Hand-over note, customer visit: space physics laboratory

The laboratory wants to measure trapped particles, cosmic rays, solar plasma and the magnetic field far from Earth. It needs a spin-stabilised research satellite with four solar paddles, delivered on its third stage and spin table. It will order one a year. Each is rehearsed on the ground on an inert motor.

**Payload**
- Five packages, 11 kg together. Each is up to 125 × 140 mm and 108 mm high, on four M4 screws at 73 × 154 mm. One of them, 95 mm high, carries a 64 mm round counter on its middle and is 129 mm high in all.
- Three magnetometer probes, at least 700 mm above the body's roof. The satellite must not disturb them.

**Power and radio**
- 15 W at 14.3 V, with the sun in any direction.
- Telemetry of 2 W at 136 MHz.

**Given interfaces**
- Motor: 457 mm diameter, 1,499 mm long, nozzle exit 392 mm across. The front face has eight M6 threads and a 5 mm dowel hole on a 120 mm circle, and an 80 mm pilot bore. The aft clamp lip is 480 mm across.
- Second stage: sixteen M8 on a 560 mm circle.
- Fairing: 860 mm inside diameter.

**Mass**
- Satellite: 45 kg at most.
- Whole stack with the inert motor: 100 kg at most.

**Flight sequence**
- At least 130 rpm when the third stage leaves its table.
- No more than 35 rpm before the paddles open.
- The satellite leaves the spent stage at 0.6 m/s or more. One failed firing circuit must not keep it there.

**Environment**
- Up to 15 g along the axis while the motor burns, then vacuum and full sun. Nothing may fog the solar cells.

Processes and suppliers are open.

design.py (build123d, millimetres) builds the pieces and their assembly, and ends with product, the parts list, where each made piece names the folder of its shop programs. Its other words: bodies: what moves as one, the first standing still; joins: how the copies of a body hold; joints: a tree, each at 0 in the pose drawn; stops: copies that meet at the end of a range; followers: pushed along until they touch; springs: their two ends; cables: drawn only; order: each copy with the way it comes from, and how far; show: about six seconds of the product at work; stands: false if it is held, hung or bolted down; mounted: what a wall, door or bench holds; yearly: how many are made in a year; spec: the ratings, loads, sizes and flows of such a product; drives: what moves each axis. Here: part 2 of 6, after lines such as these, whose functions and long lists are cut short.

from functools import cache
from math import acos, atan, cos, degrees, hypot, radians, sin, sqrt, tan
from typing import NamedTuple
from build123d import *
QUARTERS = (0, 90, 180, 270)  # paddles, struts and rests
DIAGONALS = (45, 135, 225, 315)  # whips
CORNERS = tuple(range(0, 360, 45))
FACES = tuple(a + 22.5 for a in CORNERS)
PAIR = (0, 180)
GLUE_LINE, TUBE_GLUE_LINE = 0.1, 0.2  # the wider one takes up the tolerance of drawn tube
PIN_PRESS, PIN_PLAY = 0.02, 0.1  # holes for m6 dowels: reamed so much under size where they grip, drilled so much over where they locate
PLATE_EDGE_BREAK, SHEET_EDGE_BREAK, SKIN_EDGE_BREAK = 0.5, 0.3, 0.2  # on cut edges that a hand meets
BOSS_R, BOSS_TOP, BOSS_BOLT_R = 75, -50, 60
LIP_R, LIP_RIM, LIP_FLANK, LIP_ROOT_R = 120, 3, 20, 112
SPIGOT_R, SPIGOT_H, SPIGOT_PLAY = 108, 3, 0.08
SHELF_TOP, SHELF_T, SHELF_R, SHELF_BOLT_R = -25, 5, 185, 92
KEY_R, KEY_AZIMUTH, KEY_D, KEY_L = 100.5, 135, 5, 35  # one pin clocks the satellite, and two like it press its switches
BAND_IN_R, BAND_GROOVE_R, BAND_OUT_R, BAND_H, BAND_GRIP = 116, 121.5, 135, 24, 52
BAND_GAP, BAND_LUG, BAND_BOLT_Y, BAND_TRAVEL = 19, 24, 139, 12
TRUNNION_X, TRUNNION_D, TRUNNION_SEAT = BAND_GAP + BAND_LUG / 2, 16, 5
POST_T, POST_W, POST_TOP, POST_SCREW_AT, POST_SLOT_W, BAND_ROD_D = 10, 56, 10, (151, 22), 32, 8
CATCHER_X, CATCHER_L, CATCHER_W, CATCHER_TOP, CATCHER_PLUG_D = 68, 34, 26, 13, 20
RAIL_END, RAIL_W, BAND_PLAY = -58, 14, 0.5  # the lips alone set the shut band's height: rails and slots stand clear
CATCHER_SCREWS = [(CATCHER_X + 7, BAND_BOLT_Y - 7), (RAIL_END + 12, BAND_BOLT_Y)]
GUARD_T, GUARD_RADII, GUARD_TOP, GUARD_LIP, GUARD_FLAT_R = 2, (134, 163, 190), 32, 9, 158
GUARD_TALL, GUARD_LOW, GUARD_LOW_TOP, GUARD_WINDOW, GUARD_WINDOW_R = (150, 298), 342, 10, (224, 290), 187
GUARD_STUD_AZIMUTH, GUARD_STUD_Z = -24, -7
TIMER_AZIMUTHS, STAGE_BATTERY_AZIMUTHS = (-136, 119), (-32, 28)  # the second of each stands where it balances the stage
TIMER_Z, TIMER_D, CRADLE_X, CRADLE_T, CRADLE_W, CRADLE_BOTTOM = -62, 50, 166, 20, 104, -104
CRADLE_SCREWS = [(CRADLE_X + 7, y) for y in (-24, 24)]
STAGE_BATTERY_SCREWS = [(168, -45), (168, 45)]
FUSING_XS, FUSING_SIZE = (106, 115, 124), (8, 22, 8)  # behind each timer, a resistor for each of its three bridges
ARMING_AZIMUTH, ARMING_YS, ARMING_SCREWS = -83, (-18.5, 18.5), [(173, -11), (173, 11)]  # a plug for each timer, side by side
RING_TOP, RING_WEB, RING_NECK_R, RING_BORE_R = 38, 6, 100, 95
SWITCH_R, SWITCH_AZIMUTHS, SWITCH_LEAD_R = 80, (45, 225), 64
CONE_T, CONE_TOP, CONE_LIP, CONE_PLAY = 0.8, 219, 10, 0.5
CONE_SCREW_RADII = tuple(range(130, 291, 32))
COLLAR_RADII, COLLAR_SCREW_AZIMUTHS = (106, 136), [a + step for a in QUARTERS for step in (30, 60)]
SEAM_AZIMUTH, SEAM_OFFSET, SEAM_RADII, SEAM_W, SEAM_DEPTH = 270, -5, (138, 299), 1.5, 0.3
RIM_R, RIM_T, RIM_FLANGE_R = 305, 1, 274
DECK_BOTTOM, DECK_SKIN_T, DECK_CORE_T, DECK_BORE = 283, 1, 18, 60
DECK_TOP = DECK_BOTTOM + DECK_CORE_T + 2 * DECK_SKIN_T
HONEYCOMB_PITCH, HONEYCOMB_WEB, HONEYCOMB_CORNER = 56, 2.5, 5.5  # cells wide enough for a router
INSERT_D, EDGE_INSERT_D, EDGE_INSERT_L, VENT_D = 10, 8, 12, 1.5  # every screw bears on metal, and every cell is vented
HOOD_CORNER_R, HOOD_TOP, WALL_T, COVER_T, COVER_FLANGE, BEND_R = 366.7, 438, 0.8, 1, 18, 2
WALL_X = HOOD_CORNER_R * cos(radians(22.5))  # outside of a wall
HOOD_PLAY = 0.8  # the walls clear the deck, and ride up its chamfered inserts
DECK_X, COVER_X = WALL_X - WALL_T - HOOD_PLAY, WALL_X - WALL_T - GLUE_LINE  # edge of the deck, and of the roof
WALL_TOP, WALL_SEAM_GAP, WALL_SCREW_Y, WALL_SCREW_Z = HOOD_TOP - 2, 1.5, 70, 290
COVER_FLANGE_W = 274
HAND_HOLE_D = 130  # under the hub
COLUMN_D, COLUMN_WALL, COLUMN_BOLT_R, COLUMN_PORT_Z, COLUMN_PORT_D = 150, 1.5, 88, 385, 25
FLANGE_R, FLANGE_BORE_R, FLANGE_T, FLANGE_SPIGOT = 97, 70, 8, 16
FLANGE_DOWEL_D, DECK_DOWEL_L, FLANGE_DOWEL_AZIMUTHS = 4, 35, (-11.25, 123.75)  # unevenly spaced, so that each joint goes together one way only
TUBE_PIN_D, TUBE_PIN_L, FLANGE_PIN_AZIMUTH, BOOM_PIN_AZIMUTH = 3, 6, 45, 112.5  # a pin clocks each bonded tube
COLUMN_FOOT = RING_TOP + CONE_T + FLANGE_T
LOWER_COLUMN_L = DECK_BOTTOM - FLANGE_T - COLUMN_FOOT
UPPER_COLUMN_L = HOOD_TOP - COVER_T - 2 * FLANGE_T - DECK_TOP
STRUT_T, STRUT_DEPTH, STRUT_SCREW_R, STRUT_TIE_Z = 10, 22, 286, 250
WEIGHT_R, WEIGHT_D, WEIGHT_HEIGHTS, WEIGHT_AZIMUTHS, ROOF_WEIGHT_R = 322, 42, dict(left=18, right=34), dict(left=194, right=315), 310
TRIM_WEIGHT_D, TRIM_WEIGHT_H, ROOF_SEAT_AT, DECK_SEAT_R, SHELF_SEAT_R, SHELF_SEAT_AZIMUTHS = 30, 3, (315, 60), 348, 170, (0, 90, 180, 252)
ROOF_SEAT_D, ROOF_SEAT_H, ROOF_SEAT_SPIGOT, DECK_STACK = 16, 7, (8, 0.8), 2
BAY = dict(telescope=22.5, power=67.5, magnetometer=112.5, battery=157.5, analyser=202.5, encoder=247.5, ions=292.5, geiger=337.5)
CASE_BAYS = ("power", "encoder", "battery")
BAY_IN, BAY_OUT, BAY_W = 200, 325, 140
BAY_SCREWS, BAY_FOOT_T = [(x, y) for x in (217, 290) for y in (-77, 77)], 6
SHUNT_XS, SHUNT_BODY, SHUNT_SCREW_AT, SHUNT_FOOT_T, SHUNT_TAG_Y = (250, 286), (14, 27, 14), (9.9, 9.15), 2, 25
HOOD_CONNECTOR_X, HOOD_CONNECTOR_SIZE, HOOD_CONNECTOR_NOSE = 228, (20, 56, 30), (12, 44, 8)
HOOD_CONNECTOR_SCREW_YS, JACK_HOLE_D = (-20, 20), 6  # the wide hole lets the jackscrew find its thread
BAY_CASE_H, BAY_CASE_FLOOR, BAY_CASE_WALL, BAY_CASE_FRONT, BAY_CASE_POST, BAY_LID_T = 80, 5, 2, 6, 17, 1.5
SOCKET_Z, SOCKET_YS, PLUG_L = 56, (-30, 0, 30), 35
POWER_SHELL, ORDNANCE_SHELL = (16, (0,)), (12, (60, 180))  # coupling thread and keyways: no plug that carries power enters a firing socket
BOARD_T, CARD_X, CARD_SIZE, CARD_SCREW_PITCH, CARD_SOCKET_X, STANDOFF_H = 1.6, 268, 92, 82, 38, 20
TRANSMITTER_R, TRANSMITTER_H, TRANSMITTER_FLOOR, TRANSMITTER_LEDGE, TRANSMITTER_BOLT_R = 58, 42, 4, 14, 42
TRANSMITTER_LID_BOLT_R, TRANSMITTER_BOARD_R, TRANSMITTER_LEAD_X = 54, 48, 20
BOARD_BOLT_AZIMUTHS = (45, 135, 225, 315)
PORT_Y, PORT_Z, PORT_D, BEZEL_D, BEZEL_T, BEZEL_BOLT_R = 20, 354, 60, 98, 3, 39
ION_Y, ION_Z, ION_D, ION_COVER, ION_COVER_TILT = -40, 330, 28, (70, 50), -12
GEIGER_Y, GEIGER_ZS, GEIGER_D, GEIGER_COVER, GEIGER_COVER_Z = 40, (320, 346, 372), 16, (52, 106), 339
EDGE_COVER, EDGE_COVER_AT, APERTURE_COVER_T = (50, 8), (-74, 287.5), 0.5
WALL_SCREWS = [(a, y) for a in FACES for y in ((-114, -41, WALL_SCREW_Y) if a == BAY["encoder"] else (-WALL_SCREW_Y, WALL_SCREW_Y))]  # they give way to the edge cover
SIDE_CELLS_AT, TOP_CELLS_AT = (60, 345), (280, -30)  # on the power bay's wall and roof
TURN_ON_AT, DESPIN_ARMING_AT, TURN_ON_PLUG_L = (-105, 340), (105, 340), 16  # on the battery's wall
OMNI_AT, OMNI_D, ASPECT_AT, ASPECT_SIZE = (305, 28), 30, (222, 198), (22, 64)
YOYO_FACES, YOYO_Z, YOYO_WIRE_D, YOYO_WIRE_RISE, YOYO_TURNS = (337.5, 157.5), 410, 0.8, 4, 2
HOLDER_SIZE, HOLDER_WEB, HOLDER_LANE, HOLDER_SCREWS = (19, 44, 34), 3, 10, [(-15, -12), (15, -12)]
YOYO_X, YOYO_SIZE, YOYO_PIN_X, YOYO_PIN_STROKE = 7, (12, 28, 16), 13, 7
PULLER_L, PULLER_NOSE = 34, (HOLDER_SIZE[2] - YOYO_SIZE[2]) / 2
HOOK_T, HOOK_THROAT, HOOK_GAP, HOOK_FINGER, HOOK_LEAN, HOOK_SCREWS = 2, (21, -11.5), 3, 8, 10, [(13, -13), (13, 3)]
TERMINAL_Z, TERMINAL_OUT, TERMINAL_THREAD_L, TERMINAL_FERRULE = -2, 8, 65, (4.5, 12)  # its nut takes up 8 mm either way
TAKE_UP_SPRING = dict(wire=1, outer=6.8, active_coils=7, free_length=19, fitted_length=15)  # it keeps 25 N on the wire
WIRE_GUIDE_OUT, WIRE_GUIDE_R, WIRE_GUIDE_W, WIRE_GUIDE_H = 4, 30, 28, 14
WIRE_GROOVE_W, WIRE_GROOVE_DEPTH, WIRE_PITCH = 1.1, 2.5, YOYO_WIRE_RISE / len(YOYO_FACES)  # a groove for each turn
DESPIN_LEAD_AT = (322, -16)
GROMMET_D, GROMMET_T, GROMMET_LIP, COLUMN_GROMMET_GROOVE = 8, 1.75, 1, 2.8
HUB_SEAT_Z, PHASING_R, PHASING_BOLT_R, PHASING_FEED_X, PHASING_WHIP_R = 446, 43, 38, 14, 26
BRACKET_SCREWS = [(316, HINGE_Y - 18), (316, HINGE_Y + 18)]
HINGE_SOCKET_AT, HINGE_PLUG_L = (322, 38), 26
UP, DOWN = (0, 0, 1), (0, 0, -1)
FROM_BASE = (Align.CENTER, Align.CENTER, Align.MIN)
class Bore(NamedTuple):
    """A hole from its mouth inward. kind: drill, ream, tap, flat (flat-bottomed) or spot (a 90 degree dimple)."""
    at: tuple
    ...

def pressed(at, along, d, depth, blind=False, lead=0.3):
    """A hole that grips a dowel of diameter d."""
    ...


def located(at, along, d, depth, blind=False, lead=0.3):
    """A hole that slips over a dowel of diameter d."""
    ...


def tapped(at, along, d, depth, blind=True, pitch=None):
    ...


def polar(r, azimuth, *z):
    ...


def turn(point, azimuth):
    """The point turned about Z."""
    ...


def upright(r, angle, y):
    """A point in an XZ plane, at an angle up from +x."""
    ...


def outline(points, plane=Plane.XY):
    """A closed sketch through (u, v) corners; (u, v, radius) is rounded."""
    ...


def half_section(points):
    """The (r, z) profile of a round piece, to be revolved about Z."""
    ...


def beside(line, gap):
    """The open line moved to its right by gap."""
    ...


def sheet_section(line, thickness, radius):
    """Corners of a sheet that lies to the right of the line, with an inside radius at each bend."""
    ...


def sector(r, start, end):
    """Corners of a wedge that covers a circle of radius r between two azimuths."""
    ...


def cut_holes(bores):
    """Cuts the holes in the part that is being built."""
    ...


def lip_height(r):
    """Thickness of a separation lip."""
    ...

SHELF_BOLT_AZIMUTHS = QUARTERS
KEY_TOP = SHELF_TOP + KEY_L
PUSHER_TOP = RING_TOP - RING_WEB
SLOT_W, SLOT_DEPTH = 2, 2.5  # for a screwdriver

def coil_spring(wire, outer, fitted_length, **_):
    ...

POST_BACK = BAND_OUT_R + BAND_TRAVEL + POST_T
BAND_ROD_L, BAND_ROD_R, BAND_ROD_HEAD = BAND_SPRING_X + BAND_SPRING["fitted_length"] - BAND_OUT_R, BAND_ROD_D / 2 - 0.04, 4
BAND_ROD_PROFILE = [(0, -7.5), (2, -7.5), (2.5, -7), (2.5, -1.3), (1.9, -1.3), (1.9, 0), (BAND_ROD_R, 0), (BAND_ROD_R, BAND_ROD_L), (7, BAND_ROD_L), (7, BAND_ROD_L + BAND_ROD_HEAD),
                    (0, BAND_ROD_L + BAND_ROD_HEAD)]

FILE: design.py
@cache
def make_band_rod():
    with BuildPart() as rod:
        revolve(half_section(BAND_ROD_PROFILE), Axis.Z)
        with Locations((0, 0, BAND_ROD_L + BAND_ROD_HEAD)):
            Box(16, SLOT_W, 2 * SLOT_DEPTH, mode=Mode.SUBTRACT)
    return rod.part


GUARD_FLOOR = SHELF_TOP + GUARD_T
POST_SCREWS = [(POST_SCREW_AT[0], side * POST_SCREW_AT[1]) for side in (-1, 1)]
POST_SCREW_Z = GUARD_FLOOR + 30 - GUARD_T - SHELF_T + 0.5
POST_HOLES = [
    *[Bore((*p, POST_TOP), DOWN, 4.5, POST_TOP - GUARD_FLOOR) for p in POST_SCREWS],
    *[Bore((*p, POST_TOP), DOWN, 8, POST_TOP - POST_SCREW_Z, "flat", True) for p in POST_SCREWS],
]


def post_slot():
    with BuildSketch(Plane.YZ.offset(POST_BACK)) as slot:
        SlotOverall(POST_SLOT_W, BAND_ROD_D + 2 * BAND_PLAY)
    return slot.sketch


@cache
def make_band_post():
    """The open half nests in its hollow face; its slot holds the rod level, and lets the half swing."""
    with BuildPart() as post:
        with BuildSketch(Plane.XY.offset(GUARD_FLOOR)) as plan:
            with Locations((POST_BACK - POST_T, 0)):
                Rectangle(2 * POST_T, POST_W)
            with Locations((BAND_TRAVEL, 0)):
                Circle(BAND_OUT_R, mode=Mode.SUBTRACT)
            fillet([v for v in plan.vertices() if abs(v.Y) > 1], 2)
        extrude(amount=POST_TOP - GUARD_FLOOR)
        extrude(post_slot(), -2 * POST_T, mode=Mode.SUBTRACT)
        cut_holes(POST_HOLES)
    return post.part


RAIL_TOP, CATCHER_END, CATCHER_PLUG_L = -BAND_H / 2 - BAND_PLAY, CATCHER_X + CATCHER_L, 14
CATCHER_HOLES = [
    *[tapped((*p, GUARD_FLOOR), UP, 4, 6.5) for p in CATCHER_SCREWS],
    tapped((CATCHER_END, BAND_BOLT_Y, 0), (-1, 0, 0), CATCHER_PLUG_D, CATCHER_L, False, 1.5),
]


@cache
def make_bolt_catcher():
    """A cup that takes the head of the fired bolt, which goes in through it before its plug; the open lugs lie on its rail."""
    near, far = BAND_BOLT_Y - CATCHER_W / 2, BAND_BOLT_Y + CATCHER_W / 2
    inside, outside = BAND_BOLT_Y - RAIL_W / 2, BAND_BOLT_Y + RAIL_W / 2
    with BuildPart() as catcher:
        extrude(outline([(RAIL_END, inside, 4), (CATCHER_X - 16, inside, 8), (CATCHER_X - 6, near, 2), (CATCHER_END, near, 0.5), (CATCHER_END, far, 0.5), (CATCHER_X - 6, far, 2),
                         (CATCHER_X - 16, outside, 8), (RAIL_END, outside, 4)], Plane.XY.offset(GUARD_FLOOR)), CATCHER_TOP - GUARD_FLOOR)
        with Locations((CATCHER_X, BAND_BOLT_Y, RAIL_TOP)):
            Box(2 * BAND_BOLT_Y, 2 * CATCHER_W, 2 * BAND_H, align=(Align.MAX, Align.CENTER, Align.MIN), mode=Mode.SUBTRACT)
        cut_holes(CATCHER_HOLES)
    return catcher.part


@cache
def make_catcher_plug():
    """DIN 908 M20 x 1.5"""
    r = CATCHER_PLUG_D / 2
    with BuildPart() as plug:
        revolve(half_section([(0, -CATCHER_PLUG_L), (r - 1, -CATCHER_PLUG_L), (r, 1 - CATCHER_PLUG_L), (r, 0), (12.5, 0), (12.5, 4), (0, 4)]), Axis.Z)
        with BuildSketch(Plane.XY.offset(4)):
            RegularPolygon(5, 6, major_radius=False)
        extrude(amount=-7.5, mode=Mode.SUBTRACT)
    return plug.part


BOLT_GRIP, BOLT_BODY_L, BOLT_STUD_L = TRUNNION_X + TRUNNION_SEAT, 9, 41


@cache
def make_explosive_bolt(head):
    """Along Z from the notch at which it breaks."""
    with BuildPart() as bolt:
        if head:
            revolve(half_section([(0, 0), (3, 0), (4, 1), (4, BOLT_GRIP), (5.5, BOLT_GRIP), (5.5, BOLT_GRIP + BOLT_BODY_L), (0, BOLT_GRIP + BOLT_BODY_L)]), Axis.Z)
            with BuildSketch(Plane.XY.offset(BOLT_GRIP + BOLT_BODY_L)):
                RegularPolygon(6.5, 6, major_radius=False)
            extrude(amount=10)
        else:
            revolve(half_section([(0, -BOLT_STUD_L), (4, -BOLT_STUD_L), (4, -1), (3, 0), (0, 0)]), Axis.Z)
    return bolt.part


GUARD_LINE = [(GUARD_RADII[0], GUARD_FLOOR), (GUARD_RADII[1], GUARD_FLOOR), (GUARD_RADII[2], GUARD_TOP - GUARD_LIP), (GUARD_RADII[2], GUARD_TOP)]
GUARD_SLOPE = degrees(atan((GUARD_TOP - GUARD_LIP - GUARD_FLOOR) / (GUARD_RADII[2] - GUARD_RADII[1])))
GUARD_STUD_HOLE = Bore(polar(GUARD_RADII[1] + (GUARD_STUD_Z - GUARD_FLOOR) / tan(radians(GUARD_SLOPE)), GUARD_STUD_AZIMUTH, GUARD_STUD_Z),  # for an earth lead on the ground
                       turn(upright(1, GUARD_SLOPE - 90, 0), GUARD_STUD_AZIMUTH), 4.5, GUARD_T)
GUARD_SCREWS = [turn(p, a) for a in PAIR for p in POST_SCREWS + CATCHER_SCREWS]
GUARD_HOLES = [Bore((*p, GUARD_FLOOR), DOWN, 4.5, GUARD_T) for p in GUARD_SCREWS]


def guard_cutout(start, end, outer):
    with BuildSketch() as cutout:
        Circle(outer)
        Circle(GUARD_FLAT_R, mode=Mode.SUBTRACT)
        add(outline(sector(outer, start, end)), mode=Mode.INTERSECT)
        fillet(cutout.vertices(), 7)
    return cutout.sketch


GUARD_CUTOUTS = [(*GUARD_WINDOW, GUARD_WINDOW_R), (172, 188, GUARD_WINDOW_R), (GUARD_LOW, GUARD_TALL[0] + 360, GUARD_RADII[2] + 16)]


@cache
def make_band_guard():
    """A dish round the band: tall on one side, with an upright lip and a window for the bolt, and cut down to its flange on the other."""
    with BuildPart() as guard:
        revolve(half_section(sheet_section(GUARD_LINE, GUARD_T, 2 * GUARD_T)), Axis.Z)
        for cutout in GUARD_CUTOUTS:
            extrude(guard_cutout(*cutout), 2 * GUARD_TOP, both=True, mode=Mode.SUBTRACT)
        extrude(outline(sector(GUARD_RADII[2], GUARD_TALL[1], GUARD_LOW + 10), Plane.XY.offset(GUARD_LOW_TOP)), GUARD_TOP, mode=Mode.SUBTRACT)
        cut_holes([*GUARD_HOLES, GUARD_STUD_HOLE])
    return guard.part


SHELF_BOTTOM = SHELF_TOP - SHELF_T
DEVICE_SCREWS = [
    *[turn(p, a) for a in TIMER_AZIMUTHS for p in CRADLE_SCREWS],
    *[turn(p, a) for a in STAGE_BATTERY_AZIMUTHS for p in STAGE_BATTERY_SCREWS],
    *[turn((x, y + plug_y), ARMING_AZIMUTH) for plug_y in ARMING_YS for x, y in ARMING_SCREWS],
]
SHELF_HOLES = [
    *[Bore(polar(SHELF_BOLT_R, a, SHELF_TOP), DOWN, 5.5, SHELF_T) for a in SHELF_BOLT_AZIMUTHS],
    *[Bore((*p, SHELF_TOP), DOWN, 4.5, SHELF_T) for p in DEVICE_SCREWS + [turn(p, a) for a in PAIR for p in CATCHER_SCREWS]],
    *[tapped((*turn(p, a), SHELF_TOP), DOWN, 4, SHELF_T, False) for a in PAIR for p in POST_SCREWS],
    *[tapped(polar(SHELF_SEAT_R, a, SHELF_TOP), DOWN, 4, SHELF_T, False) for a in SHELF_SEAT_AZIMUTHS],
]


@cache
def make_shelf():
    with BuildPart() as shelf:
        with BuildSketch(Plane.XY.offset(SHELF_BOTTOM)):
            Circle(SHELF_R)
            Circle(BOSS_R + 0.5, mode=Mode.SUBTRACT)
        extrude(amount=SHELF_T)
        chamfer(shelf.edges().filter_by(GeomType.CIRCLE), PLATE_EDGE_BREAK)
        cut_holes(SHELF_HOLES)
    return shelf.part


CRADLE_SEAT = Bore((CRADLE_X + CRADLE_T, 0, TIMER_Z), (-1, 0, 0), TIMER_D, CRADLE_T, lead=0.5)
CRADLE_HOLES = [
    *[tapped((*p, SHELF_BOTTOM), DOWN, 4, 8) for p in CRADLE_SCREWS],
    tapped((CRADLE_X + CRADLE_T / 2, 0, CRADLE_BOTTOM), UP, 5, TIMER_Z - TIMER_D / 2 - CRADLE_BOTTOM, False),
]


@cache
def make_timer_cradle():
    half = CRADLE_W / 2
    with BuildPart() as cradle:
        extrude(outline([(-half, SHELF_BOTTOM), (-half, TIMER_Z - 6, 6), (-7, CRADLE_BOTTOM, 4), (7, CRADLE_BOTTOM, 4), (half, TIMER_Z - 6, 6), (half, SHELF_BOTTOM)],
                        Plane.YZ.offset(CRADLE_X)), CRADLE_T)
        cut_holes([CRADLE_SEAT, *CRADLE_HOLES])
    return cradle.part


@cache
def make_timer():
    """Along Z from the shoulder that meets the cradle; the winding key lies in its face."""
    r = TIMER_D / 2 - 0.05
    with BuildPart() as timer:
        revolve(half_section([(0, -48), (r, -48, 2), (r, 0), (r + 3, 0), (r + 3, 12, 1.5), (19, 12), (19, 9), (15, 9), (15, 16), (0, 16)]), Axis.Z)
        with Locations((0, 0, 16)):
            Box(24, 4, 5, align=FROM_BASE)
        cut_holes([Bore(polar(9, a, 16), DOWN, 4, 3, blind=True) for a in (90, 270)])
    return timer.part


STAGE_BATTERY_HOLES = [tapped((*p, SHELF_BOTTOM), DOWN, 4, 8) for p in STAGE_BATTERY_SCREWS]
ARMING_HOLES = [tapped((*p, SHELF_BOTTOM), DOWN, 4, 8) for p in ARMING_SCREWS]


@cache
def make_stage_battery():
    with BuildPart() as battery:
        with BuildSketch(Plane.XY.offset(SHELF_BOTTOM)):
            with Locations((157, 0)):
                RectangleRounded(44, 112, 4)
        extrude(amount=-38)
        with Locations(Plane((179, -12, SHELF_BOTTOM - 20), z_dir=(1, 0, 0))):
            Cylinder(9, 5, align=FROM_BASE)
            Cylinder(5, 5, align=FROM_BASE, mode=Mode.SUBTRACT)
        with Locations(Plane((179, 22, SHELF_BOTTOM - 19), z_dir=(1, 0, 0))):
            Cylinder(14, 3, align=FROM_BASE)
        cut_holes(STAGE_BATTERY_HOLES)
    return battery.part


@cache
def make_fusing_resistor():
    """Wire-wound in a ceramic case, with a tag at each end."""
    with BuildPart() as resistor:
        Box(*FUSING_SIZE)
        Cylinder(0.5, FUSING_SIZE[1] + 6, rotation=(90, 0, 0))
    return resistor.part


@cache
def make_arming_plug():
    with BuildPart() as plug:
        with BuildSketch(Plane.YZ.offset(164)):
            with Locations((0, SHELF_BOTTOM - 13)):
                RectangleRounded(35, 26, 3)
        extrude(amount=18)
        with BuildSketch(Plane.YZ.offset(182)):
            with Locations((0, SHELF_BOTTOM - 13)), GridLocations(11, 0, 3, 1):
                Rectangle(5, 18)
        extrude(amount=2)
        cut_holes(ARMING_HOLES)
    return plug.part


# ---------------------------------------------------------------- body

RING_PROFILE = [
    (0, PUSHER_TOP), (RING_BORE_R, PUSHER_TOP), (RING_BORE_R, SPIGOT_H + 0.5), (SPIGOT_R, SPIGOT_H + 0.5), (SPIGOT_R, 0.5), (SPIGOT_R + 0.5, 0), (LIP_R, 0),
    (LIP_R, LIP_RIM), (LIP_ROOT_R, lip_height(LIP_ROOT_R)), (LIP_ROOT_R, 9), (RING_NECK_R, 24), (RING_NECK_R, RING_TOP), (0, RING_TOP)]
RING_HOLES = [
    *[Bore(polar(COLUMN_BOLT_R, a, RING_TOP), DOWN, 5.5, RING_WEB) for a in FACES + QUARTERS],
    *[Bore(polar(TRANSMITTER_BOLT_R, a, RING_TOP), DOWN, 4.5, RING_WEB) for a in QUARTERS],
    *[tapped(polar(SWITCH_R, a, RING_TOP), DOWN, 5, RING_WEB, False) for a in SWITCH_AZIMUTHS],
    *[Bore(polar(SWITCH_LEAD_R, a + 20, RING_TOP), DOWN, 6.6, RING_WEB) for a in SWITCH_AZIMUTHS],
    *[located(polar(COLUMN_BOLT_R, a, RING_TOP), DOWN, FLANGE_DOWEL_D, RING_WEB) for a in FLANGE_DOWEL_AZIMUTHS],
]
RING_KEY_HOLE = Bore(polar(KEY_R, KEY_AZIMUTH, SPIGOT_H + 0.5), UP, KEY_D + 0.3, KEY_TOP - SPIGOT_H + 0.5, blind=True, lead=0.8)  # loose, so that it can't drag as the stages part


@cache
def make_separation_ring():
    with BuildPart() as ring:
        revolve(half_section(RING_PROFILE), Axis.Z)
        cut_holes([*RING_HOLES, RING_KEY_HOLE])
    return ring.part


CONE_OUTSIDE = [(FLANGE_BORE_R, RING_TOP), (RING_NECK_R, RING_TOP), (RIM_R - RIM_T - CONE_PLAY, CONE_TOP), (RIM_R - RIM_T - CONE_PLAY, CONE_TOP + CONE_LIP)]
CONE_LINE = beside(CONE_OUTSIDE, -CONE_T)
CONE_SLOPE = degrees(atan((CONE_TOP - RING_TOP) / (CONE_OUTSIDE[2][0] - RING_NECK_R)))
CONE_INWARD = upright(1, CONE_SLOPE + 90, 0)


def on_cone(r, inward=0.0):
    """(r, z) of the point so far inside the cone's outer face."""
    return (r + inward * CONE_INWARD[0], RING_TOP + (r - RING_NECK_R) * tan(radians(CONE_SLOPE)) + inward * CONE_INWARD[2])


def cone_hole(r, azimuth, inward=0.0):
    at = on_cone(r, inward)
    return Bore(polar(at[0], azimuth, at[1]), turn(CONE_INWARD, azimuth), 3.4, CONE_T)


COLLAR_HOLES = [cone_hole(CONE_SCREW_RADII[0], a, -CONE_T) for a in (*QUARTERS, *COLLAR_SCREW_AZIMUTHS)]
CONE_SCREW_HOLES = [cone_hole(r, a) for a in QUARTERS for r in CONE_SCREW_RADII[1:]]
CONE_HOLES = [
    *CONE_SCREW_HOLES, *[cone_hole(CONE_SCREW_RADII[0], a) for a in (*QUARTERS, *COLLAR_SCREW_AZIMUTHS)],
    *[Bore(polar(COLUMN_BOLT_R, a, RING_TOP), UP, 5.5, CONE_T) for a in FACES + QUARTERS],
    *[Bore(polar(COLUMN_BOLT_R, a, RING_TOP), UP, FLANGE_DOWEL_D + 0.5, CONE_T) for a in FLANGE_DOWEL_AZIMUTHS],
]
SEAM_ENDS = [turn((x, SEAM_OFFSET, z), SEAM_AZIMUTH) for x, z in (on_cone(r, SEAM_DEPTH) for r in SEAM_RADII)]


@cache
def make_cone():
    start, end = map(Vector, SEAM_ENDS)
    with BuildPart() as cone:
        revolve(half_section(sheet_section(CONE_LINE, CONE_T, 3)), Axis.Z)
        cut_holes(CONE_HOLES)
        with BuildSketch(Plane((start + end) / 2, end - start, -Vector(turn(CONE_INWARD, SEAM_AZIMUTH)))):
            SlotCenterToCenter((end - start).length, SEAM_W)
        extrude(amount=1, mode=Mode.SUBTRACT)
    return cone.part


COLLAR_LINE = [on_cone(r) for r in COLLAR_RADII]


@cache
def make_cone_collar():
    """A doubler round the cone's foot."""
    with BuildPart() as collar:
        revolve(half_section([*COLLAR_LINE, (*on_cone(COLLAR_RADII[1], -CONE_T), SKIN_EDGE_BREAK),
                              (COLLAR_RADII[0], COLLAR_LINE[0][1] - CONE_T / CONE_INWARD[2], SKIN_EDGE_BREAK)]), Axis.Z)
        cut_holes(COLLAR_HOLES)
    return collar.part


RIM_LINE = [(RIM_FLANGE_R, DECK_BOTTOM), (RIM_R, DECK_BOTTOM), (RIM_R, CONE_TOP)]
RIM_HOLES = [
    *[Bore(polar(STRUT_SCREW_R, a, DECK_BOTTOM), DOWN, 5.5, RIM_T) for a in QUARTERS],
    *[Bore(polar(RIM_R, a, STRUT_TIE_Z), polar(-1, a, 0), 5.5, RIM_T) for a in QUARTERS],
]


@cache
def make_rim_band():
    with BuildPart() as band:
        revolve(half_section(sheet_section(RIM_LINE, RIM_T, 3)), Axis.Z)
        chamfer(band.faces().sort_by(Axis.Z)[0].edges(), SHEET_EDGE_BREAK)
        cut_holes(RIM_HOLES)
    return band.part


FLANGE_SPIGOT_R = COLUMN_D / 2 - COLUMN_WALL - TUBE_GLUE_LINE
FLANGE_PROFILE = [(FLANGE_BORE_R, 0), (FLANGE_R, 0), (FLANGE_R, FLANGE_T), (FLANGE_SPIGOT_R, FLANGE_T), (FLANGE_SPIGOT_R, FLANGE_T + FLANGE_SPIGOT - 1),
                  (FLANGE_SPIGOT_R - 1, FLANGE_T + FLANGE_SPIGOT), (FLANGE_BORE_R, FLANGE_T + FLANGE_SPIGOT)]
FLANGE_HOLES = [
    *[Bore(polar(COLUMN_BOLT_R, a, 0), UP, 5.5, FLANGE_T) for a in CORNERS],
    *[tapped(polar(COLUMN_BOLT_R, a, 0), UP, 5, FLANGE_T, False) for a in FACES],
    *[pressed(polar(COLUMN_BOLT_R, a, 0), UP, FLANGE_DOWEL_D, FLANGE_T) for a in FLANGE_DOWEL_AZIMUTHS],
]
FLIPPED_DOWEL_AZIMUTHS, UPPER_FLANGE_TURN = [-a for a in FLANGE_DOWEL_AZIMUTHS], -sum(FLANGE_DOWEL_AZIMUTHS)  # the two flanges on the deck share their dowels


def tube_pin_hole(r, azimuth, z, wall):
    return pressed(polar(r, azimuth, z), polar(-1, azimuth, 0), TUBE_PIN_D, wall + 0.2, lead=0)


FLANGE_PIN_HOLE = tube_pin_hole(FLANGE_SPIGOT_R, FLANGE_PIN_AZIMUTH, FLANGE_T + FLANGE_SPIGOT / 2, FLANGE_SPIGOT_R - FLANGE_BORE_R)


@cache
def make_column_flange():
    with BuildPart() as flange:
        revolve(half_section(FLANGE_PROFILE), Axis.Z)
        cut_holes([*FLANGE_HOLES, FLANGE_PIN_HOLE])
    return flange.part


def tube(d, wall, length, holes=()):
    with BuildPart() as part:
        with BuildSketch():
            Circle(d / 2)
            Circle(d / 2 - wall, mode=Mode.SUBTRACT)
        extrude(amount=length)
        if holes:
            cut_holes(holes)
    return part.part


def column_pin_holes(length, foot_turn):
    return [tube_pin_hole(COLUMN_D / 2, a, z, COLUMN_WALL) for a, z in ((FLANGE_PIN_AZIMUTH + foot_turn, FLANGE_SPIGOT / 2), (-FLANGE_PIN_AZIMUTH, length - FLANGE_SPIGOT / 2))]


MAST_SOCKET_AZIMUTH, COLUMN_PORT_AZIMUTH = 90, 225
LOWER_COLUMN_HOLES = column_pin_holes(LOWER_COLUMN_L, 0)

UPPER_COLUMN_HOLES = [
    *column_pin_holes(UPPER_COLUMN_L, UPPER_FLANGE_TURN),
    *[Bore(polar(COLUMN_D / 2, a, COLUMN_PORT_Z - DECK_TOP - FLANGE_T), polar(-1, a, 0), d, COLUMN_WALL + 1.2) for a, d in ((MAST_SOCKET_AZIMUTH, 16.5), (COLUMN_PORT_AZIMUTH, COLUMN_PORT_D))],
]


@cache
def make_lower_column():
    return tube(COLUMN_D, COLUMN_WALL, LOWER_COLUMN_L, LOWER_COLUMN_HOLES)


@cache
def make_upper_column():
    return tube(COLUMN_D, COLUMN_WALL, UPPER_COLUMN_L, UPPER_COLUMN_HOLES)


STRUT_EDGE = CONE_T + 0.07  # its flat edge bears on the cone with both corners
STRUT_HEAD_R, STRUT_TOP = RIM_R - RIM_T - 0.04, DECK_BOTTOM - RIM_T


def on_strut(r, inward):
    x, z = on_cone(r, inward)
    return (x, 0, z)


STRUT_EDGE_HOLES = [
    *[tapped(on_strut(r, STRUT_EDGE), CONE_INWARD, 3, 7) for r in CONE_SCREW_RADII],
    tapped((COLUMN_BOLT_R, 0, COLUMN_FOOT), UP, 5, 12),
    tapped((STRUT_SCREW_R, 0, STRUT_TOP), DOWN, 5, 12),
    tapped((STRUT_HEAD_R, 0, STRUT_TIE_Z), (-1, 0, 0), 5, 12),
]
STRUT_LIGHTENING = [Bore(tuple(Vector(on_strut((a + b) / 2, STRUT_EDGE + STRUT_DEPTH / 2)) + Vector(0, STRUT_T / 2, 0)), (0, -1, 0), 13, STRUT_T)
                    for a, b in zip(CONE_SCREW_RADII, CONE_SCREW_RADII[1:])]


@cache
def make_strut():
    slope = tan(radians(CONE_SLOPE))
    edge_r, edge_z = on_cone(RING_NECK_R, STRUT_EDGE)
    lower = lambda r: edge_z + (r - edge_r) * slope
    upper = lambda r: lower(r) + STRUT_DEPTH / cos(radians(CONE_SLOPE))
    heel, neck, relief = COLUMN_BOLT_R - 10, STRUT_SCREW_R - 11, STRUT_HEAD_R - 3
    with BuildPart() as strut:
        extrude(outline([(heel, COLUMN_FOOT), (edge_r + (COLUMN_FOOT - edge_z) / slope, COLUMN_FOOT), (relief, lower(relief)), (relief, CONE_TOP + CONE_LIP + 3, 6),
                         (STRUT_HEAD_R, CONE_TOP + CONE_LIP + 8), (STRUT_HEAD_R, STRUT_TOP - 4), (STRUT_HEAD_R - 4, STRUT_TOP), (neck, STRUT_TOP, 3), (neck, upper(neck), 20),
                         (RING_NECK_R, upper(RING_NECK_R), 12), (heel, upper(RING_NECK_R), 4)], Plane.XZ), STRUT_T / 2, both=True)
        cut_holes(STRUT_EDGE_HOLES + STRUT_LIGHTENING)
    return strut.part


DECK_T, INSERT_HOLE_D = DECK_TOP - DECK_BOTTOM, INSERT_D + 2 * GLUE_LINE
SLEEVES_AT = [
    *[polar(COLUMN_BOLT_R, a) for a in FACES],
    *[turn(p, a) for a in QUARTERS for p in [(STRUT_SCREW_R, 0), *BRACKET_SCREWS]],
    *[polar(WEIGHT_R, a) for a in DIAGONALS],
]
BAY_INSERTS_AT = [turn(p, a) for a in FACES for p in BAY_SCREWS] + [polar(DECK_SEAT_R, a) for a in DIAGONALS]
HINGE_SOCKETS_AT = [turn(HINGE_SOCKET_AT, a) for a in QUARTERS]
DECK_HOLES = [  # (x, y), diameter
    *[(p, INSERT_HOLE_D) for p in SLEEVES_AT + BAY_INSERTS_AT + HINGE_SOCKETS_AT],
    *[(polar(COLUMN_BOLT_R, a), FLANGE_DOWEL_D + PIN_PLAY) for a in FLIPPED_DOWEL_AZIMUTHS],
    ((0, 0), DECK_BORE),
]
EDGE_INSERT_OUT = HOOD_PLAY - 0.05
DECK_EDGE_HOLES = [Bore(turn((DECK_X, y, WALL_SCREW_Z - DECK_BOTTOM - DECK_SKIN_T), a), polar(-1, a, 0), EDGE_INSERT_D + 2 * GLUE_LINE, EDGE_INSERT_L - EDGE_INSERT_OUT, blind=True)
                   for a, y in WALL_SCREWS]
DECK_PLAN = [(*polar(DECK_X / cos(radians(22.5)), a), 5) for a in CORNERS]


def clipped(polygon, normal, limit):
    """The part of a convex polygon where point . normal <= limit."""
    over = [p[0] * normal[0] + p[1] * normal[1] - limit for p in polygon]
    kept = []
    for a, b, p, q in zip(over, over[1:] + over[:1], polygon, polygon[1:] + polygon[:1]):
        if a <= 0:
            kept.append(p)
        if a * b < 0:
            kept.append(tuple(u + (v - u) * a / (a - b) for u, v in zip(p, q)))
    return kept


@cache
def honeycomb_cells():
    """The cells of the bay on +x, less their corner radius. They give way to the rim, the hub and a hard point at each screw."""
    margin = HONEYCOMB_CORNER
    hard_points = [(turn(p, -a), d) for a in FACES[:2] for p, d in DECK_HOLES]
    cells = []
    for row in range(-3, 4):
        for column in range(7):
            x, y = 122 + HONEYCOMB_PITCH * (column - 1 + row % 2 / 2), row * HONEYCOMB_PITCH * sqrt(3) / 2
            corner_r = ((HONEYCOMB_PITCH - HONEYCOMB_WEB) / 2 - margin) / cos(radians(30))
            cell = [(x + u, y + v) for u, v in (polar(corner_r, a) for a in range(30, 390, 60))]
            cell = clipped(clipped(cell, (1, 0), DECK_X - 15 - margin), (-1, 0), -FLANGE_R - margin)
            for side in (-1, 1):
                cell = clipped(cell, polar(1, side * 112.5), -HONEYCOMB_WEB / 2 - margin)
            for (u, v), d in hard_points:
                room = d / 2 + 3 + margin
                if len(cell) > 2 and Face(Wire.make_polygon(cell)).distance_to((u, v, 0)) < room:
                    cx, cy = (sum(c) / len(cell) for c in zip(*cell))
                    way = Vector(u - cx, v - cy).normalized()
                    cell = clipped(cell, (way.X, way.Y), u * way.X + v * way.Y - room)
            cell = [p for p, q in zip(cell, cell[1:] + cell[:1]) if hypot(p[0] - q[0], p[1] - q[1]) > 1]
            if len(cell) > 2 and Face(Wire.make_polygon(cell)).area > 60:
                cells.append(cell)
    return cells


@cache
def make_deck_core():
    cells = [Wire.make_polygon(cell).offset_2d(HONEYCOMB_CORNER) for cell in honeycomb_cells()]
    bores = [Pos(*p) * Wire.make_circle(d / 2) for p, d in DECK_HOLES]
    plan = Face(outline(DECK_PLAN).wire(), [Rot(0, 0, a) * cell for a in FACES for cell in cells] + bores)
    with BuildPart() as core:
        extrude(plan, DECK_CORE_T, dir=UP, clean=False)
        cut_holes(DECK_EDGE_HOLES)
    return core.part


def deck_vents():
    """One in the middle of each cell."""
    return [turn(tuple(sum(c) / len(cell) for c in zip(*cell)), a) for a in FACES for cell in honeycomb_cells()]


@cache
def make_deck_skin():
    bores = [Pos(*p) * Wire.make_circle(d / 2) for p, d in DECK_HOLES + [(p, VENT_D) for p in deck_vents()]]
    with BuildPart() as skin:
        extrude(Face(outline(DECK_PLAN).wire(), bores), DECK_SKIN_T, dir=UP, clean=False)
    return skin.part


# Potted in the deck
def insert_profile(d, bore, length, chamfer):
    r = d / 2
    return [(bore / 2, 0), (r - 0.3, 0), (r, 0.3), (r, length - chamfer), (r - chamfer, length), (bore / 2, length)]


DECK_SLEEVE_PROFILE, BAY_INSERT_PROFILE = (insert_profile(INSERT_D, bore, DECK_T, 0.3) for bore in (5.5, 4))
EDGE_INSERT_PROFILE = insert_profile(EDGE_INSERT_D, 3, EDGE_INSERT_L, HOOD_PLAY)


@cache
def make_deck_sleeve():
    with BuildPart() as sleeve:
        revolve(half_section(DECK_SLEEVE_PROFILE), Axis.Z)
    return sleeve.part


@cache
def make_bay_insert():
    with BuildPart() as insert:
        revolve(half_section(BAY_INSERT_PROFILE), Axis.Z)
    return insert.part


@cache
def make_edge_insert():
    with BuildPart() as insert:
        revolve(half_section(EDGE_INSERT_PROFILE), Axis.Z)
    return insert.part


# ---------------------------------------------------------------- hood

REAR_SEAM, FRONT_SEAM = PAIR
WALL_INSIDE_R = (WALL_X - WALL_T) / cos(radians(22.5))
BEZEL_SCREWS = [(PORT_Y + u, PORT_Z + v) for u, v in (polar(BEZEL_BOLT_R, a) for a in range(30, 390, 60))]
WALL_OPENINGS = [  # wall, y, z, diameter
    *[(a, y, WALL_SCREW_Z, 4) for a, y in WALL_SCREWS],
    *[(a, y, YOYO_Z + z, 3.4) for a in YOYO_FACES for y, z in HOLDER_SCREWS],
    (BAY["analyser"], PORT_Y, PORT_Z, PORT_D), *[(BAY["analyser"], y, z, 3.4) for y, z in BEZEL_SCREWS],
    (BAY["ions"], ION_Y, ION_Z, ION_D), *[(BAY["geiger"], GEIGER_Y, z, GEIGER_D) for z in GEIGER_ZS],
    (BAY["power"], SIDE_CELLS_AT[0], SIDE_CELLS_AT[1] + 48, 6), *[(BAY["battery"], *at, 16.2) for at in (TURN_ON_AT, DESPIN_ARMING_AT)],
]


def wall_line(start):
    """The inside of four walls, from one seam round to the other."""
    corners = [Vector(polar(WALL_INSIDE_R, start + a)) for a in CORNERS[:5]]
    for end, neighbour in ((0, 1), (4, 3)):
        corners[end] += (corners[neighbour] - corners[end]).normalized() * WALL_SEAM_GAP
    return [(c.X, c.Y) for c in corners]


def wall_holes(start):
    return [Bore(turn((WALL_X, y, z), a), polar(-1, a, 0), d, WALL_T) for a, y, z, d in WALL_OPENINGS if start < a < start + 180]


def side_wall(start):
    with BuildPart() as wall:
        extrude(outline(sheet_section(wall_line(start), WALL_T, BEND_R), Plane.XY.offset(DECK_BOTTOM)), WALL_TOP - DECK_BOTTOM)
        ends = wall.faces().sort_by(SortBy.AREA)[:2].edges().filter_by(Axis.Z)
        chamfer(wall.faces().filter_by(Plane.XY).edges() + ends, SKIN_EDGE_BREAK)
        cut_holes(wall_holes(start))
    return wall.part


@cache
def make_front_wall():
    return side_wall(FRONT_SEAM)


@cache
def make_rear_wall():
    return side_wall(REAR_SEAM)


COVER_FLAT_X = COVER_X - COVER_T - BEND_R  # where the bends begin
COVER_OPENINGS = [  # (x, y), diameter
    ((0, 0), HAND_HOLE_D), *[(polar(COLUMN_BOLT_R, a), 5.5) for a in FACES],
    *[(polar(COLUMN_BOLT_R, a), FLANGE_DOWEL_D + 1) for a in FLIPPED_DOWEL_AZIMUTHS], (OMNI_AT, OMNI_D + 0.5),
    *[(turn(DESPIN_LEAD_AT, a), GROMMET_D) for a in YOYO_FACES], (turn(TOP_CELLS_AT, BAY["power"]), 6),
    *[(turn((HOOD_CONNECTOR_X, y), BAY[name]), 3.4 if y else JACK_HOLE_D) for name in CASE_BAYS for y in (0, *HOOD_CONNECTOR_SCREW_YS)],
    (polar(ROOF_WEIGHT_R, WEIGHT_AZIMUTHS["left"]), 5.5), *[(turn(ROOF_SEAT_AT, a), ROOF_SEAT_SPIGOT[0] + 2 * TUBE_GLUE_LINE) for a in FACES[::2]],
]


def cover_flat():
    """The roof inside its bends, with the openings."""
    with BuildSketch() as roof:
        add(outline([turn((COVER_FLAT_X, side * COVER_FLANGE_W / 2), a) for a in FACES for side in (-1, 1)]))
        for centre, d in COVER_OPENINGS:
            with Locations(centre):
                Circle(d / 2, mode=Mode.SUBTRACT)
        with Locations(Pos(*ASPECT_AT) * Rot(0, 0, FACES[0] - 90)):
            RectangleRounded(ASPECT_SIZE[0] + 0.5, ASPECT_SIZE[1] + 0.5, 2, mode=Mode.SUBTRACT)
    return roof.sketch


@cache
def make_top_cover():
    """From the underside of the roof."""
    with BuildPart() as flange:
        line = [(COVER_FLAT_X - 1, COVER_T), (COVER_X, COVER_T), (COVER_X, COVER_T - COVER_FLANGE)]
        extrude(outline(sheet_section(line, COVER_T, BEND_R), Plane.XZ), COVER_FLANGE_W / 2, both=True)
    with BuildPart() as cover:
        extrude(cover_flat(), COVER_T)
        with PolarLocations(0, len(FACES), FACES[0]):
            add(flange.part)
    return cover.part


BEZEL_PROFILE = [(PORT_D / 2 - 6, 0), (BEZEL_D / 2, 0), (BEZEL_D / 2, BEZEL_T - 1), (BEZEL_D / 2 - 1, BEZEL_T), (PORT_D / 2 - 4, BEZEL_T), (PORT_D / 2 - 6, 1)]
BEZEL_HOLES = [Bore((y - PORT_Y, z - PORT_Z, BEZEL_T), DOWN, 3.4, BEZEL_T) for y, z in BEZEL_SCREWS]


@cache
def make_port_bezel():
    with BuildPart() as bezel:
        revolve(half_section(BEZEL_PROFILE), Axis.Z)
        cut_holes(BEZEL_HOLES)
    return bezel.part


def plate(size, corner, thickness, holes=()):
    with BuildPart() as part:
        with BuildSketch():
            RectangleRounded(*size, corner)
        extrude(amount=thickness)
        if holes:
            cut_holes(holes)
    return part.part


@cache
def make_ion_cover():
    """Taped over the aperture until flight."""
    return plate(ION_COVER, 2, APERTURE_COVER_T)


@cache
def make_geiger_cover():
    return plate(GEIGER_COVER, 2, APERTURE_COVER_T)


@cache
def make_edge_cover():
    return plate(EDGE_COVER, 2, APERTURE_COVER_T)


# ---------------------------------------------------------------- despin gear: x out from the wall

HOLDER_HOLES = [
    *[tapped((0, y, z), (1, 0, 0), 3, 7) for y, z in HOLDER_SCREWS],
    tapped((YOYO_PIN_X, 0, HOLDER_SIZE[2] / 2), DOWN, 8, PULLER_NOSE, False, 1),
    *[tapped((*p, -HOLDER_SIZE[2] / 2), UP, 3, PULLER_NOSE, False) for p in HOOK_SCREWS],
]
HOLDER_CHANNELS = [(YOYO_X, YOYO_SIZE[2] + 0.1), (HOLDER_WEB, HOLDER_LANE)]  # floor and width: for the weight, and under it for the wound wires
YOYO_HOLES = [
    Bore((YOYO_PIN_X, 0, YOYO_SIZE[2] / 2), DOWN, 4.1, 6.3, blind=True),
    Bore((YOYO_PIN_X, YOYO_SIZE[1] / 2, TERMINAL_Z), (0, -1, 0), 3.3, YOYO_SIZE[1]),  # the wire's terminal slides in it
]


@cache
def make_yoyo_holder():
    """Open to the outside, so that the wires lift out after the weight."""
    depth, width, height = HOLDER_SIZE
    with BuildPart() as holder:
        with BuildSketch(Plane.YZ):
            RectangleRounded(width, height, 4)
        extrude(amount=depth)
        for floor, channel in HOLDER_CHANNELS:
            with BuildSketch(Plane.YZ.offset(floor)):
                Rectangle(width, channel)
            extrude(amount=depth, mode=Mode.SUBTRACT)
        cut_holes(HOLDER_HOLES)
    return holder.part


@cache
def make_yoyo_weight():
    with BuildPart() as weight:
        with BuildSketch(Plane.YZ.offset(YOYO_X)):
            RectangleRounded(*YOYO_SIZE[1:], 2.5)
        extrude(amount=YOYO_SIZE[0])
        cut_holes(YOYO_HOLES)
    return weight.part


HOOK_HOLES = [Bore((*p, 0), UP, 3.4, HOOK_T) for p in HOOK_SCREWS]
HOOK_SHANK = 4


@cache
def make_release_hook():
    """Its finger points the way of the spin, so that the wound wire draws its eye into the throat. It leans out by about the angle of friction:
    the eye slides off when the wire has swung round to the radius."""
    x, y = HOOK_THROAT
    tip_x, tip_y, back = x + HOOK_GAP + HOOK_FINGER * sin(radians(HOOK_LEAN)), y + HOOK_FINGER * cos(radians(HOOK_LEAN)), x + HOOK_GAP + HOOK_SHANK
    with BuildPart() as hook:
        extrude(outline([(8, -18, 2), (x - 4, -18, 2), (x - 2, y - HOOK_SHANK, 2), (back, y - HOOK_SHANK, 3), (back, tip_y, 1), (tip_x, tip_y, 1), (x + HOOK_GAP, y, 1.4), (x, y, 1.4),
                         (x, tip_y, 4), (x - 3, 8, 2), (8, 8, 2)]), HOOK_T)
        cut_holes(HOOK_HOLES)
    return hook.part


@cache
def make_wire_terminal():
    """Along Z from its shoulder; the wire is swaged into the ferrule."""
    r, length = TERMINAL_FERRULE[0] / 2, TERMINAL_FERRULE[1]
    with BuildPart() as terminal:
        revolve(half_section([(0, -TERMINAL_THREAD_L), (1.2, -TERMINAL_THREAD_L), (1.5, 0.3 - TERMINAL_THREAD_L), (1.5, 0), (r, 0), (r, length - 2), (1, length), (0, length)]), Axis.Z)
        cut_flats(4, 0, 5)
    return terminal.part


@cache
def make_take_up_spring():
    return coil_spring(**TAKE_UP_SPRING)


@cache
def make_pin_puller(pin):
    """Along Z from the holder's top."""
    nose = PULLER_NOSE
    with BuildPart() as puller:
        if pin:
            revolve(half_section([(0, -nose - 6), (1.5, -nose - 6), (2, -nose - 5.5), (2, 4), (3.95, 4), (3.95, 9), (0, 9)]), Axis.Z)
        else:
            revolve(half_section([(2.03, 0.5 - nose), (4, 0.5 - nose), (4, 0), (7, 0), (7, PULLER_L - 1), (6, PULLER_L), (0, PULLER_L),
                                  (0, 9 + YOYO_PIN_STROKE), (4, 9 + YOYO_PIN_STROKE), (4, 4), (2.03, 4)]), Axis.Z)
    return puller.part


WIRE_GUIDE_CENTRE = WIRE_GUIDE_OUT - WIRE_GUIDE_R
WIRE_GROOVE_ZS = [WIRE_PITCH * (k + 0.5 - YOYO_TURNS) for k in range(YOYO_TURNS * len(YOYO_FACES))]


@cache
def make_wire_guide():
    """A grooved saddle over each corner; the turns can only leave it outward."""
    half, floor = WIRE_GUIDE_W / 2, WIRE_GUIDE_R - WIRE_GROOVE_DEPTH
    heel = -half * tan(radians(22.5))
    with BuildPart() as guide:
        with BuildSketch():
            add(outline([(heel, -half), (WIRE_GUIDE_R, -half), (WIRE_GUIDE_R, half), (heel, half), (0, 0, BEND_R + WALL_T)]))
            with Locations((WIRE_GUIDE_CENTRE, 0)):
                Circle(WIRE_GUIDE_R, mode=Mode.INTERSECT)
        extrude(amount=WIRE_GUIDE_H / 2, both=True)
        with BuildSketch(*[Plane((WIRE_GUIDE_CENTRE, 0, z)) for z in WIRE_GROOVE_ZS]):
            Circle(WIRE_GUIDE_R + 1)
            Circle(floor, mode=Mode.SUBTRACT)
        extrude(amount=WIRE_GROOVE_W / 2, both=True, mode=Mode.SUBTRACT)
    return guide.part


# ---------------------------------------------------------------- equipment: x outward, from the deck's top

BAY_X = (BAY_IN + BAY_OUT) / 2
BAY_SIZE = (BAY_OUT - BAY_IN, BAY_W)
BAY_FOOT_HOLES = [Bore((*p, BAY_FOOT_T), DOWN, 4.5, BAY_FOOT_T) for p in BAY_SCREWS]
SHUNT_SCREWS = [(side * SHUNT_SCREW_AT[0], side * SHUNT_SCREW_AT[1]) for side in (-1, 1)]
BAY_LID_SCREWS = [(x, y) for x in (BAY_IN + 7, BAY_OUT - 7) for y in (7 - BAY_W / 2, BAY_W / 2 - 7)]
CARD_SCREWS = [(x * CARD_SCREW_PITCH / 2, y * CARD_SCREW_PITCH / 2) for x in (-1, 1) for y in (-1, 1)]
BAY_CASE_HOLES = [
    *BAY_FOOT_HOLES,
    *[tapped((CARD_X + x, y, 0), UP, 3, BAY_CASE_FLOOR, False) for x, y in CARD_SCREWS],
    *[tapped((at + x, y, 0), UP, 3, BAY_CASE_FLOOR, False) for at in SHUNT_XS for x, y in SHUNT_SCREWS],
    *[tapped((*p, BAY_CASE_H), DOWN, 3, 8) for p in BAY_LID_SCREWS],
    *[tapped((BAY_IN, y, SOCKET_Z), (1, 0, 0), 16, BAY_CASE_FRONT, False, 0.75) for y in SOCKET_YS],
]


def bay_foot():
    """The flange by which a unit is screwed down from above."""
    (near, _), (far, y) = BAY_SCREWS[0], BAY_SCREWS[-1]
    half = [(BAY_IN, BAY_W / 2, 5), (near - 8, y + 7, 6), (far + 8, y + 7, 6), (BAY_OUT, BAY_W / 2, 5)]
    return outline(half + [(u, -v, r) for u, v, r in half[::-1]])


@cache
def make_bay_case():
    """One case serves the battery, the power unit and the encoder."""
    front, back, side = BAY_IN + BAY_CASE_FRONT, BAY_OUT - BAY_CASE_WALL, BAY_W / 2 - BAY_CASE_WALL
    post_front, post_back, post_side, r = BAY_IN + BAY_CASE_POST, BAY_OUT - BAY_CASE_POST, BAY_W / 2 - BAY_CASE_POST, 10.5
    half = [(back, post_side, r), (post_back, post_side, 4), (post_back, side, r), (post_front, side, r), (post_front, post_side), (front, post_side, r)]
    with BuildPart() as case:
        with BuildSketch():
            with Locations((BAY_X, 0)):
                RectangleRounded(*BAY_SIZE, 5)
        extrude(amount=BAY_CASE_H)
        extrude(bay_foot(), BAY_FOOT_T)
        extrude(outline(half + [(x, -y, *rest) for x, y, *rest in half[::-1]], Plane.XY.offset(BAY_CASE_FLOOR)), BAY_CASE_H, mode=Mode.SUBTRACT)
        cut_holes(BAY_CASE_HOLES)
    return case.part


@cache
def make_bay_lid():
    screws = BAY_LID_SCREWS + [(HOOD_CONNECTOR_X, y) for y in HOOD_CONNECTOR_SCREW_YS]
    return plate(BAY_SIZE, 5, BAY_LID_T, [Bore((x - BAY_X, y, 0), UP, 3.4, BAY_LID_T) for x, y in screws])


CARD_CORNER, CARD_HOLES = 3, [(p, 3.2) for p in CARD_SCREWS]


def card():
    return plate((CARD_SIZE, CARD_SIZE), CARD_CORNER, BOARD_T, [Bore((*p, 0), UP, d, BOARD_T) for p, d in CARD_HOLES])


@cache
def make_power_board():
    return card()


@cache
def make_encoder_board():
    return card()


@cache
def make_programmer_board():
    return card()


def disc(r, thickness, holes):
    with BuildPart() as part:
        Cylinder(r, thickness, align=FROM_BASE)
        cut_holes([Bore((*p, 0), UP, d, thickness) for p, d in holes])
    return part.part


TRANSMITTER_BOARD_HOLES = [(polar(TRANSMITTER_BOLT_R + 1, a), 3.2) for a in BOARD_BOLT_AZIMUTHS]
PHASING_BOARD_HOLES = [((0, 0), 12), *[(polar(PHASING_BOLT_R, a), 3.2) for a in QUARTERS]]
TRANSMITTER_LID_HOLES = [*[(polar(TRANSMITTER_LID_BOLT_R, a), 3.4) for a in QUARTERS], *[(polar(TRANSMITTER_LEAD_X, a), GROMMET_D) for a in PAIR]]


@cache
def make_transmitter_board():
    return disc(TRANSMITTER_BOARD_R, BOARD_T, TRANSMITTER_BOARD_HOLES)


@cache
def make_phasing_board():
    return disc(PHASING_R, BOARD_T, PHASING_BOARD_HOLES)


@cache
def make_transmitter_lid():
    return disc(TRANSMITTER_R, BAY_LID_T, TRANSMITTER_LID_HOLES)


TRANSMITTER_PROFILE = [(0, 0), (TRANSMITTER_R, 0), (TRANSMITTER_R, TRANSMITTER_H), (TRANSMITTER_R - 8, TRANSMITTER_H), (TRANSMITTER_R - 8, TRANSMITTER_LEDGE),
                       (TRANSMITTER_BOLT_R - 4, TRANSMITTER_LEDGE), (TRANSMITTER_BOLT_R - 4, TRANSMITTER_FLOOR), (0, TRANSMITTER_FLOOR)]
TRANSMITTER_HOLES = [
    *[tapped(polar(TRANSMITTER_BOLT_R, a, 0), UP, 4, 8) for a in QUARTERS],
    *[tapped((*p, TRANSMITTER_LEDGE), DOWN, 3, 8) for p, _ in TRANSMITTER_BOARD_HOLES],
    *[tapped(polar(TRANSMITTER_LID_BOLT_R, a, TRANSMITTER_H), DOWN, 3, 8) for a in QUARTERS],
]


@cache
def make_transmitter_case():
    with BuildPart() as case:
        revolve(half_section(TRANSMITTER_PROFILE), Axis.Z)
        cut_holes(TRANSMITTER_HOLES)
    return case.part


WEIGHT_HOLES = [tapped((0, 0, 0), UP, 5, 11)]


def weight_profile(height):
    r = WEIGHT_D / 2
    return [(0, 0), (r - 0.5, 0), (r, 0.5), (r, height - 0.5), (r - 0.5, height), (0, height)]


def balance_weight(height):
    with BuildPart() as weight:
        revolve(half_section(weight_profile(height)), Axis.Z)
        cut_holes(WEIGHT_HOLES)
    return weight.part


@cache
def make_left_balance_weight():
    return balance_weight(WEIGHT_HEIGHTS["left"])


@cache
def make_right_balance_weight():
    return balance_weight(WEIGHT_HEIGHTS["right"])


ROOF_SEAT_PROFILE = [(2, -ROOF_SEAT_H), (ROOF_SEAT_D / 2, -ROOF_SEAT_H), (ROOF_SEAT_D / 2, 0), (ROOF_SEAT_SPIGOT[0] / 2, 0), (ROOF_SEAT_SPIGOT[0] / 2, ROOF_SEAT_SPIGOT[1] - 0.3),
                     (ROOF_SEAT_SPIGOT[0] / 2 - 0.3, ROOF_SEAT_SPIGOT[1]), (2, ROOF_SEAT_SPIGOT[1])]


@cache
def make_trim_weight():
    with BuildPart() as weight:
        Cylinder(TRIM_WEIGHT_D / 2, TRIM_WEIGHT_H, align=FROM_BASE)
        cut_holes([Bore((0, 0, 0), UP, 4.5, TRIM_WEIGHT_H)])
    return weight.part


@cache
def make_roof_seat():
    """From the underside of the roof."""
    with BuildPart() as boss:
        revolve(half_section(ROOF_SEAT_PROFILE), Axis.Z)
    return boss.part


SOCKET_THREAD = {"male": True, "d": 16, "pitch": 1, "from": (BAY_IN - 3, 0, SOCKET_Z), "to": (BAY_IN - 11, 0, SOCKET_Z)}
SNOUT_X = WALL_X - 7  # the hood, with the nuts inside it, comes down clear of the snouts


@cache
def make_experiment(height, snouts=(), stack=0):
    """A laboratory's package on the bay's four screws, with its socket inward. snouts: (y, z, diameter, aperture); stack: a telescope on its roof."""
    with BuildPart() as package:
        with BuildSketch():
            with Locations((BAY_X, 0)):
                RectangleRounded(*BAY_SIZE, 5)
        extrude(amount=height)
        chamfer(package.edges().group_by(Axis.Z)[-1], 2)
        extrude(bay_foot(), BAY_FOOT_T)
        with Locations(Plane((BAY_IN, 0, SOCKET_Z), z_dir=(-1, 0, 0))):
            Cylinder(10, 3, align=FROM_BASE)
            Cylinder(8, 11, align=FROM_BASE)
        for y, z, d, aperture in snouts:
            with Locations(Plane((BAY_OUT - 5, y, z - DECK_TOP), z_dir=(1, 0, 0))):
                Cylinder(d / 2, SNOUT_X - BAY_OUT + 5, align=FROM_BASE)
            cut_holes([Bore((SNOUT_X, y, z - DECK_TOP), (-1, 0, 0), aperture, 10, blind=True)])
        if stack:
            with Locations((BAY_X, 0, height)):
                Cylinder(32, stack, align=FROM_BASE)
        cut_holes(BAY_FOOT_HOLES)
    return package.part


@cache
def make_socket(shell=POWER_SHELL):
    """Along Z from the wall's outside; the keys are the slots in its nose. Both shells screw into M16 x 0.75."""
    r, keys = shell[0] / 2, shell[1]
    with BuildPart() as socket:
        revolve(half_section([(0, -9), (5, -9), (5, -6), (8, -6), (8, 3), (r - 2, 3), (r - 2, 4), (0, 4)]), Axis.Z)
        revolve(half_section([(r - 2, 3), (r, 3), (r, 11), (r - 2, 11)]), Axis.Z)
        with BuildSketch():
            RegularPolygon(9.5, 6, major_radius=False)
        extrude(amount=3)
        with Locations(*[Rot(0, 0, a) * Pos(r - 1, 0, 9) for a in keys]):
            Box(3, 2, 4, mode=Mode.SUBTRACT)
    return socket.part


@cache
def make_plug(shell=POWER_SHELL):
    r = shell[0] / 2
    with BuildPart() as plug:
        revolve(half_section([(r, 3), (r + 1.5, 3), (r + 1.5, 16), (r + 0.5, 16), (r + 0.5, PLUG_L), (0, PLUG_L), (0, 11), (r, 11)]), Axis.Z)
    return plug.part


@cache
def make_turn_on_plug(shell=POWER_SHELL):
    r = shell[0] / 2
    with BuildPart() as plug:
        revolve(half_section([(r, 3), (r + 1.5, 3), (r + 1.5, TURN_ON_PLUG_L, 1), (0, TURN_ON_PLUG_L), (0, 11), (r, 11)]), Axis.Z)
    return plug.part


@cache
def make_panel_nut():
    with BuildPart() as nut:
        with BuildSketch():
            RegularPolygon(9.5, 6, major_radius=False)
            Circle(8, mode=Mode.SUBTRACT)
        extrude(amount=3)
    return nut.part
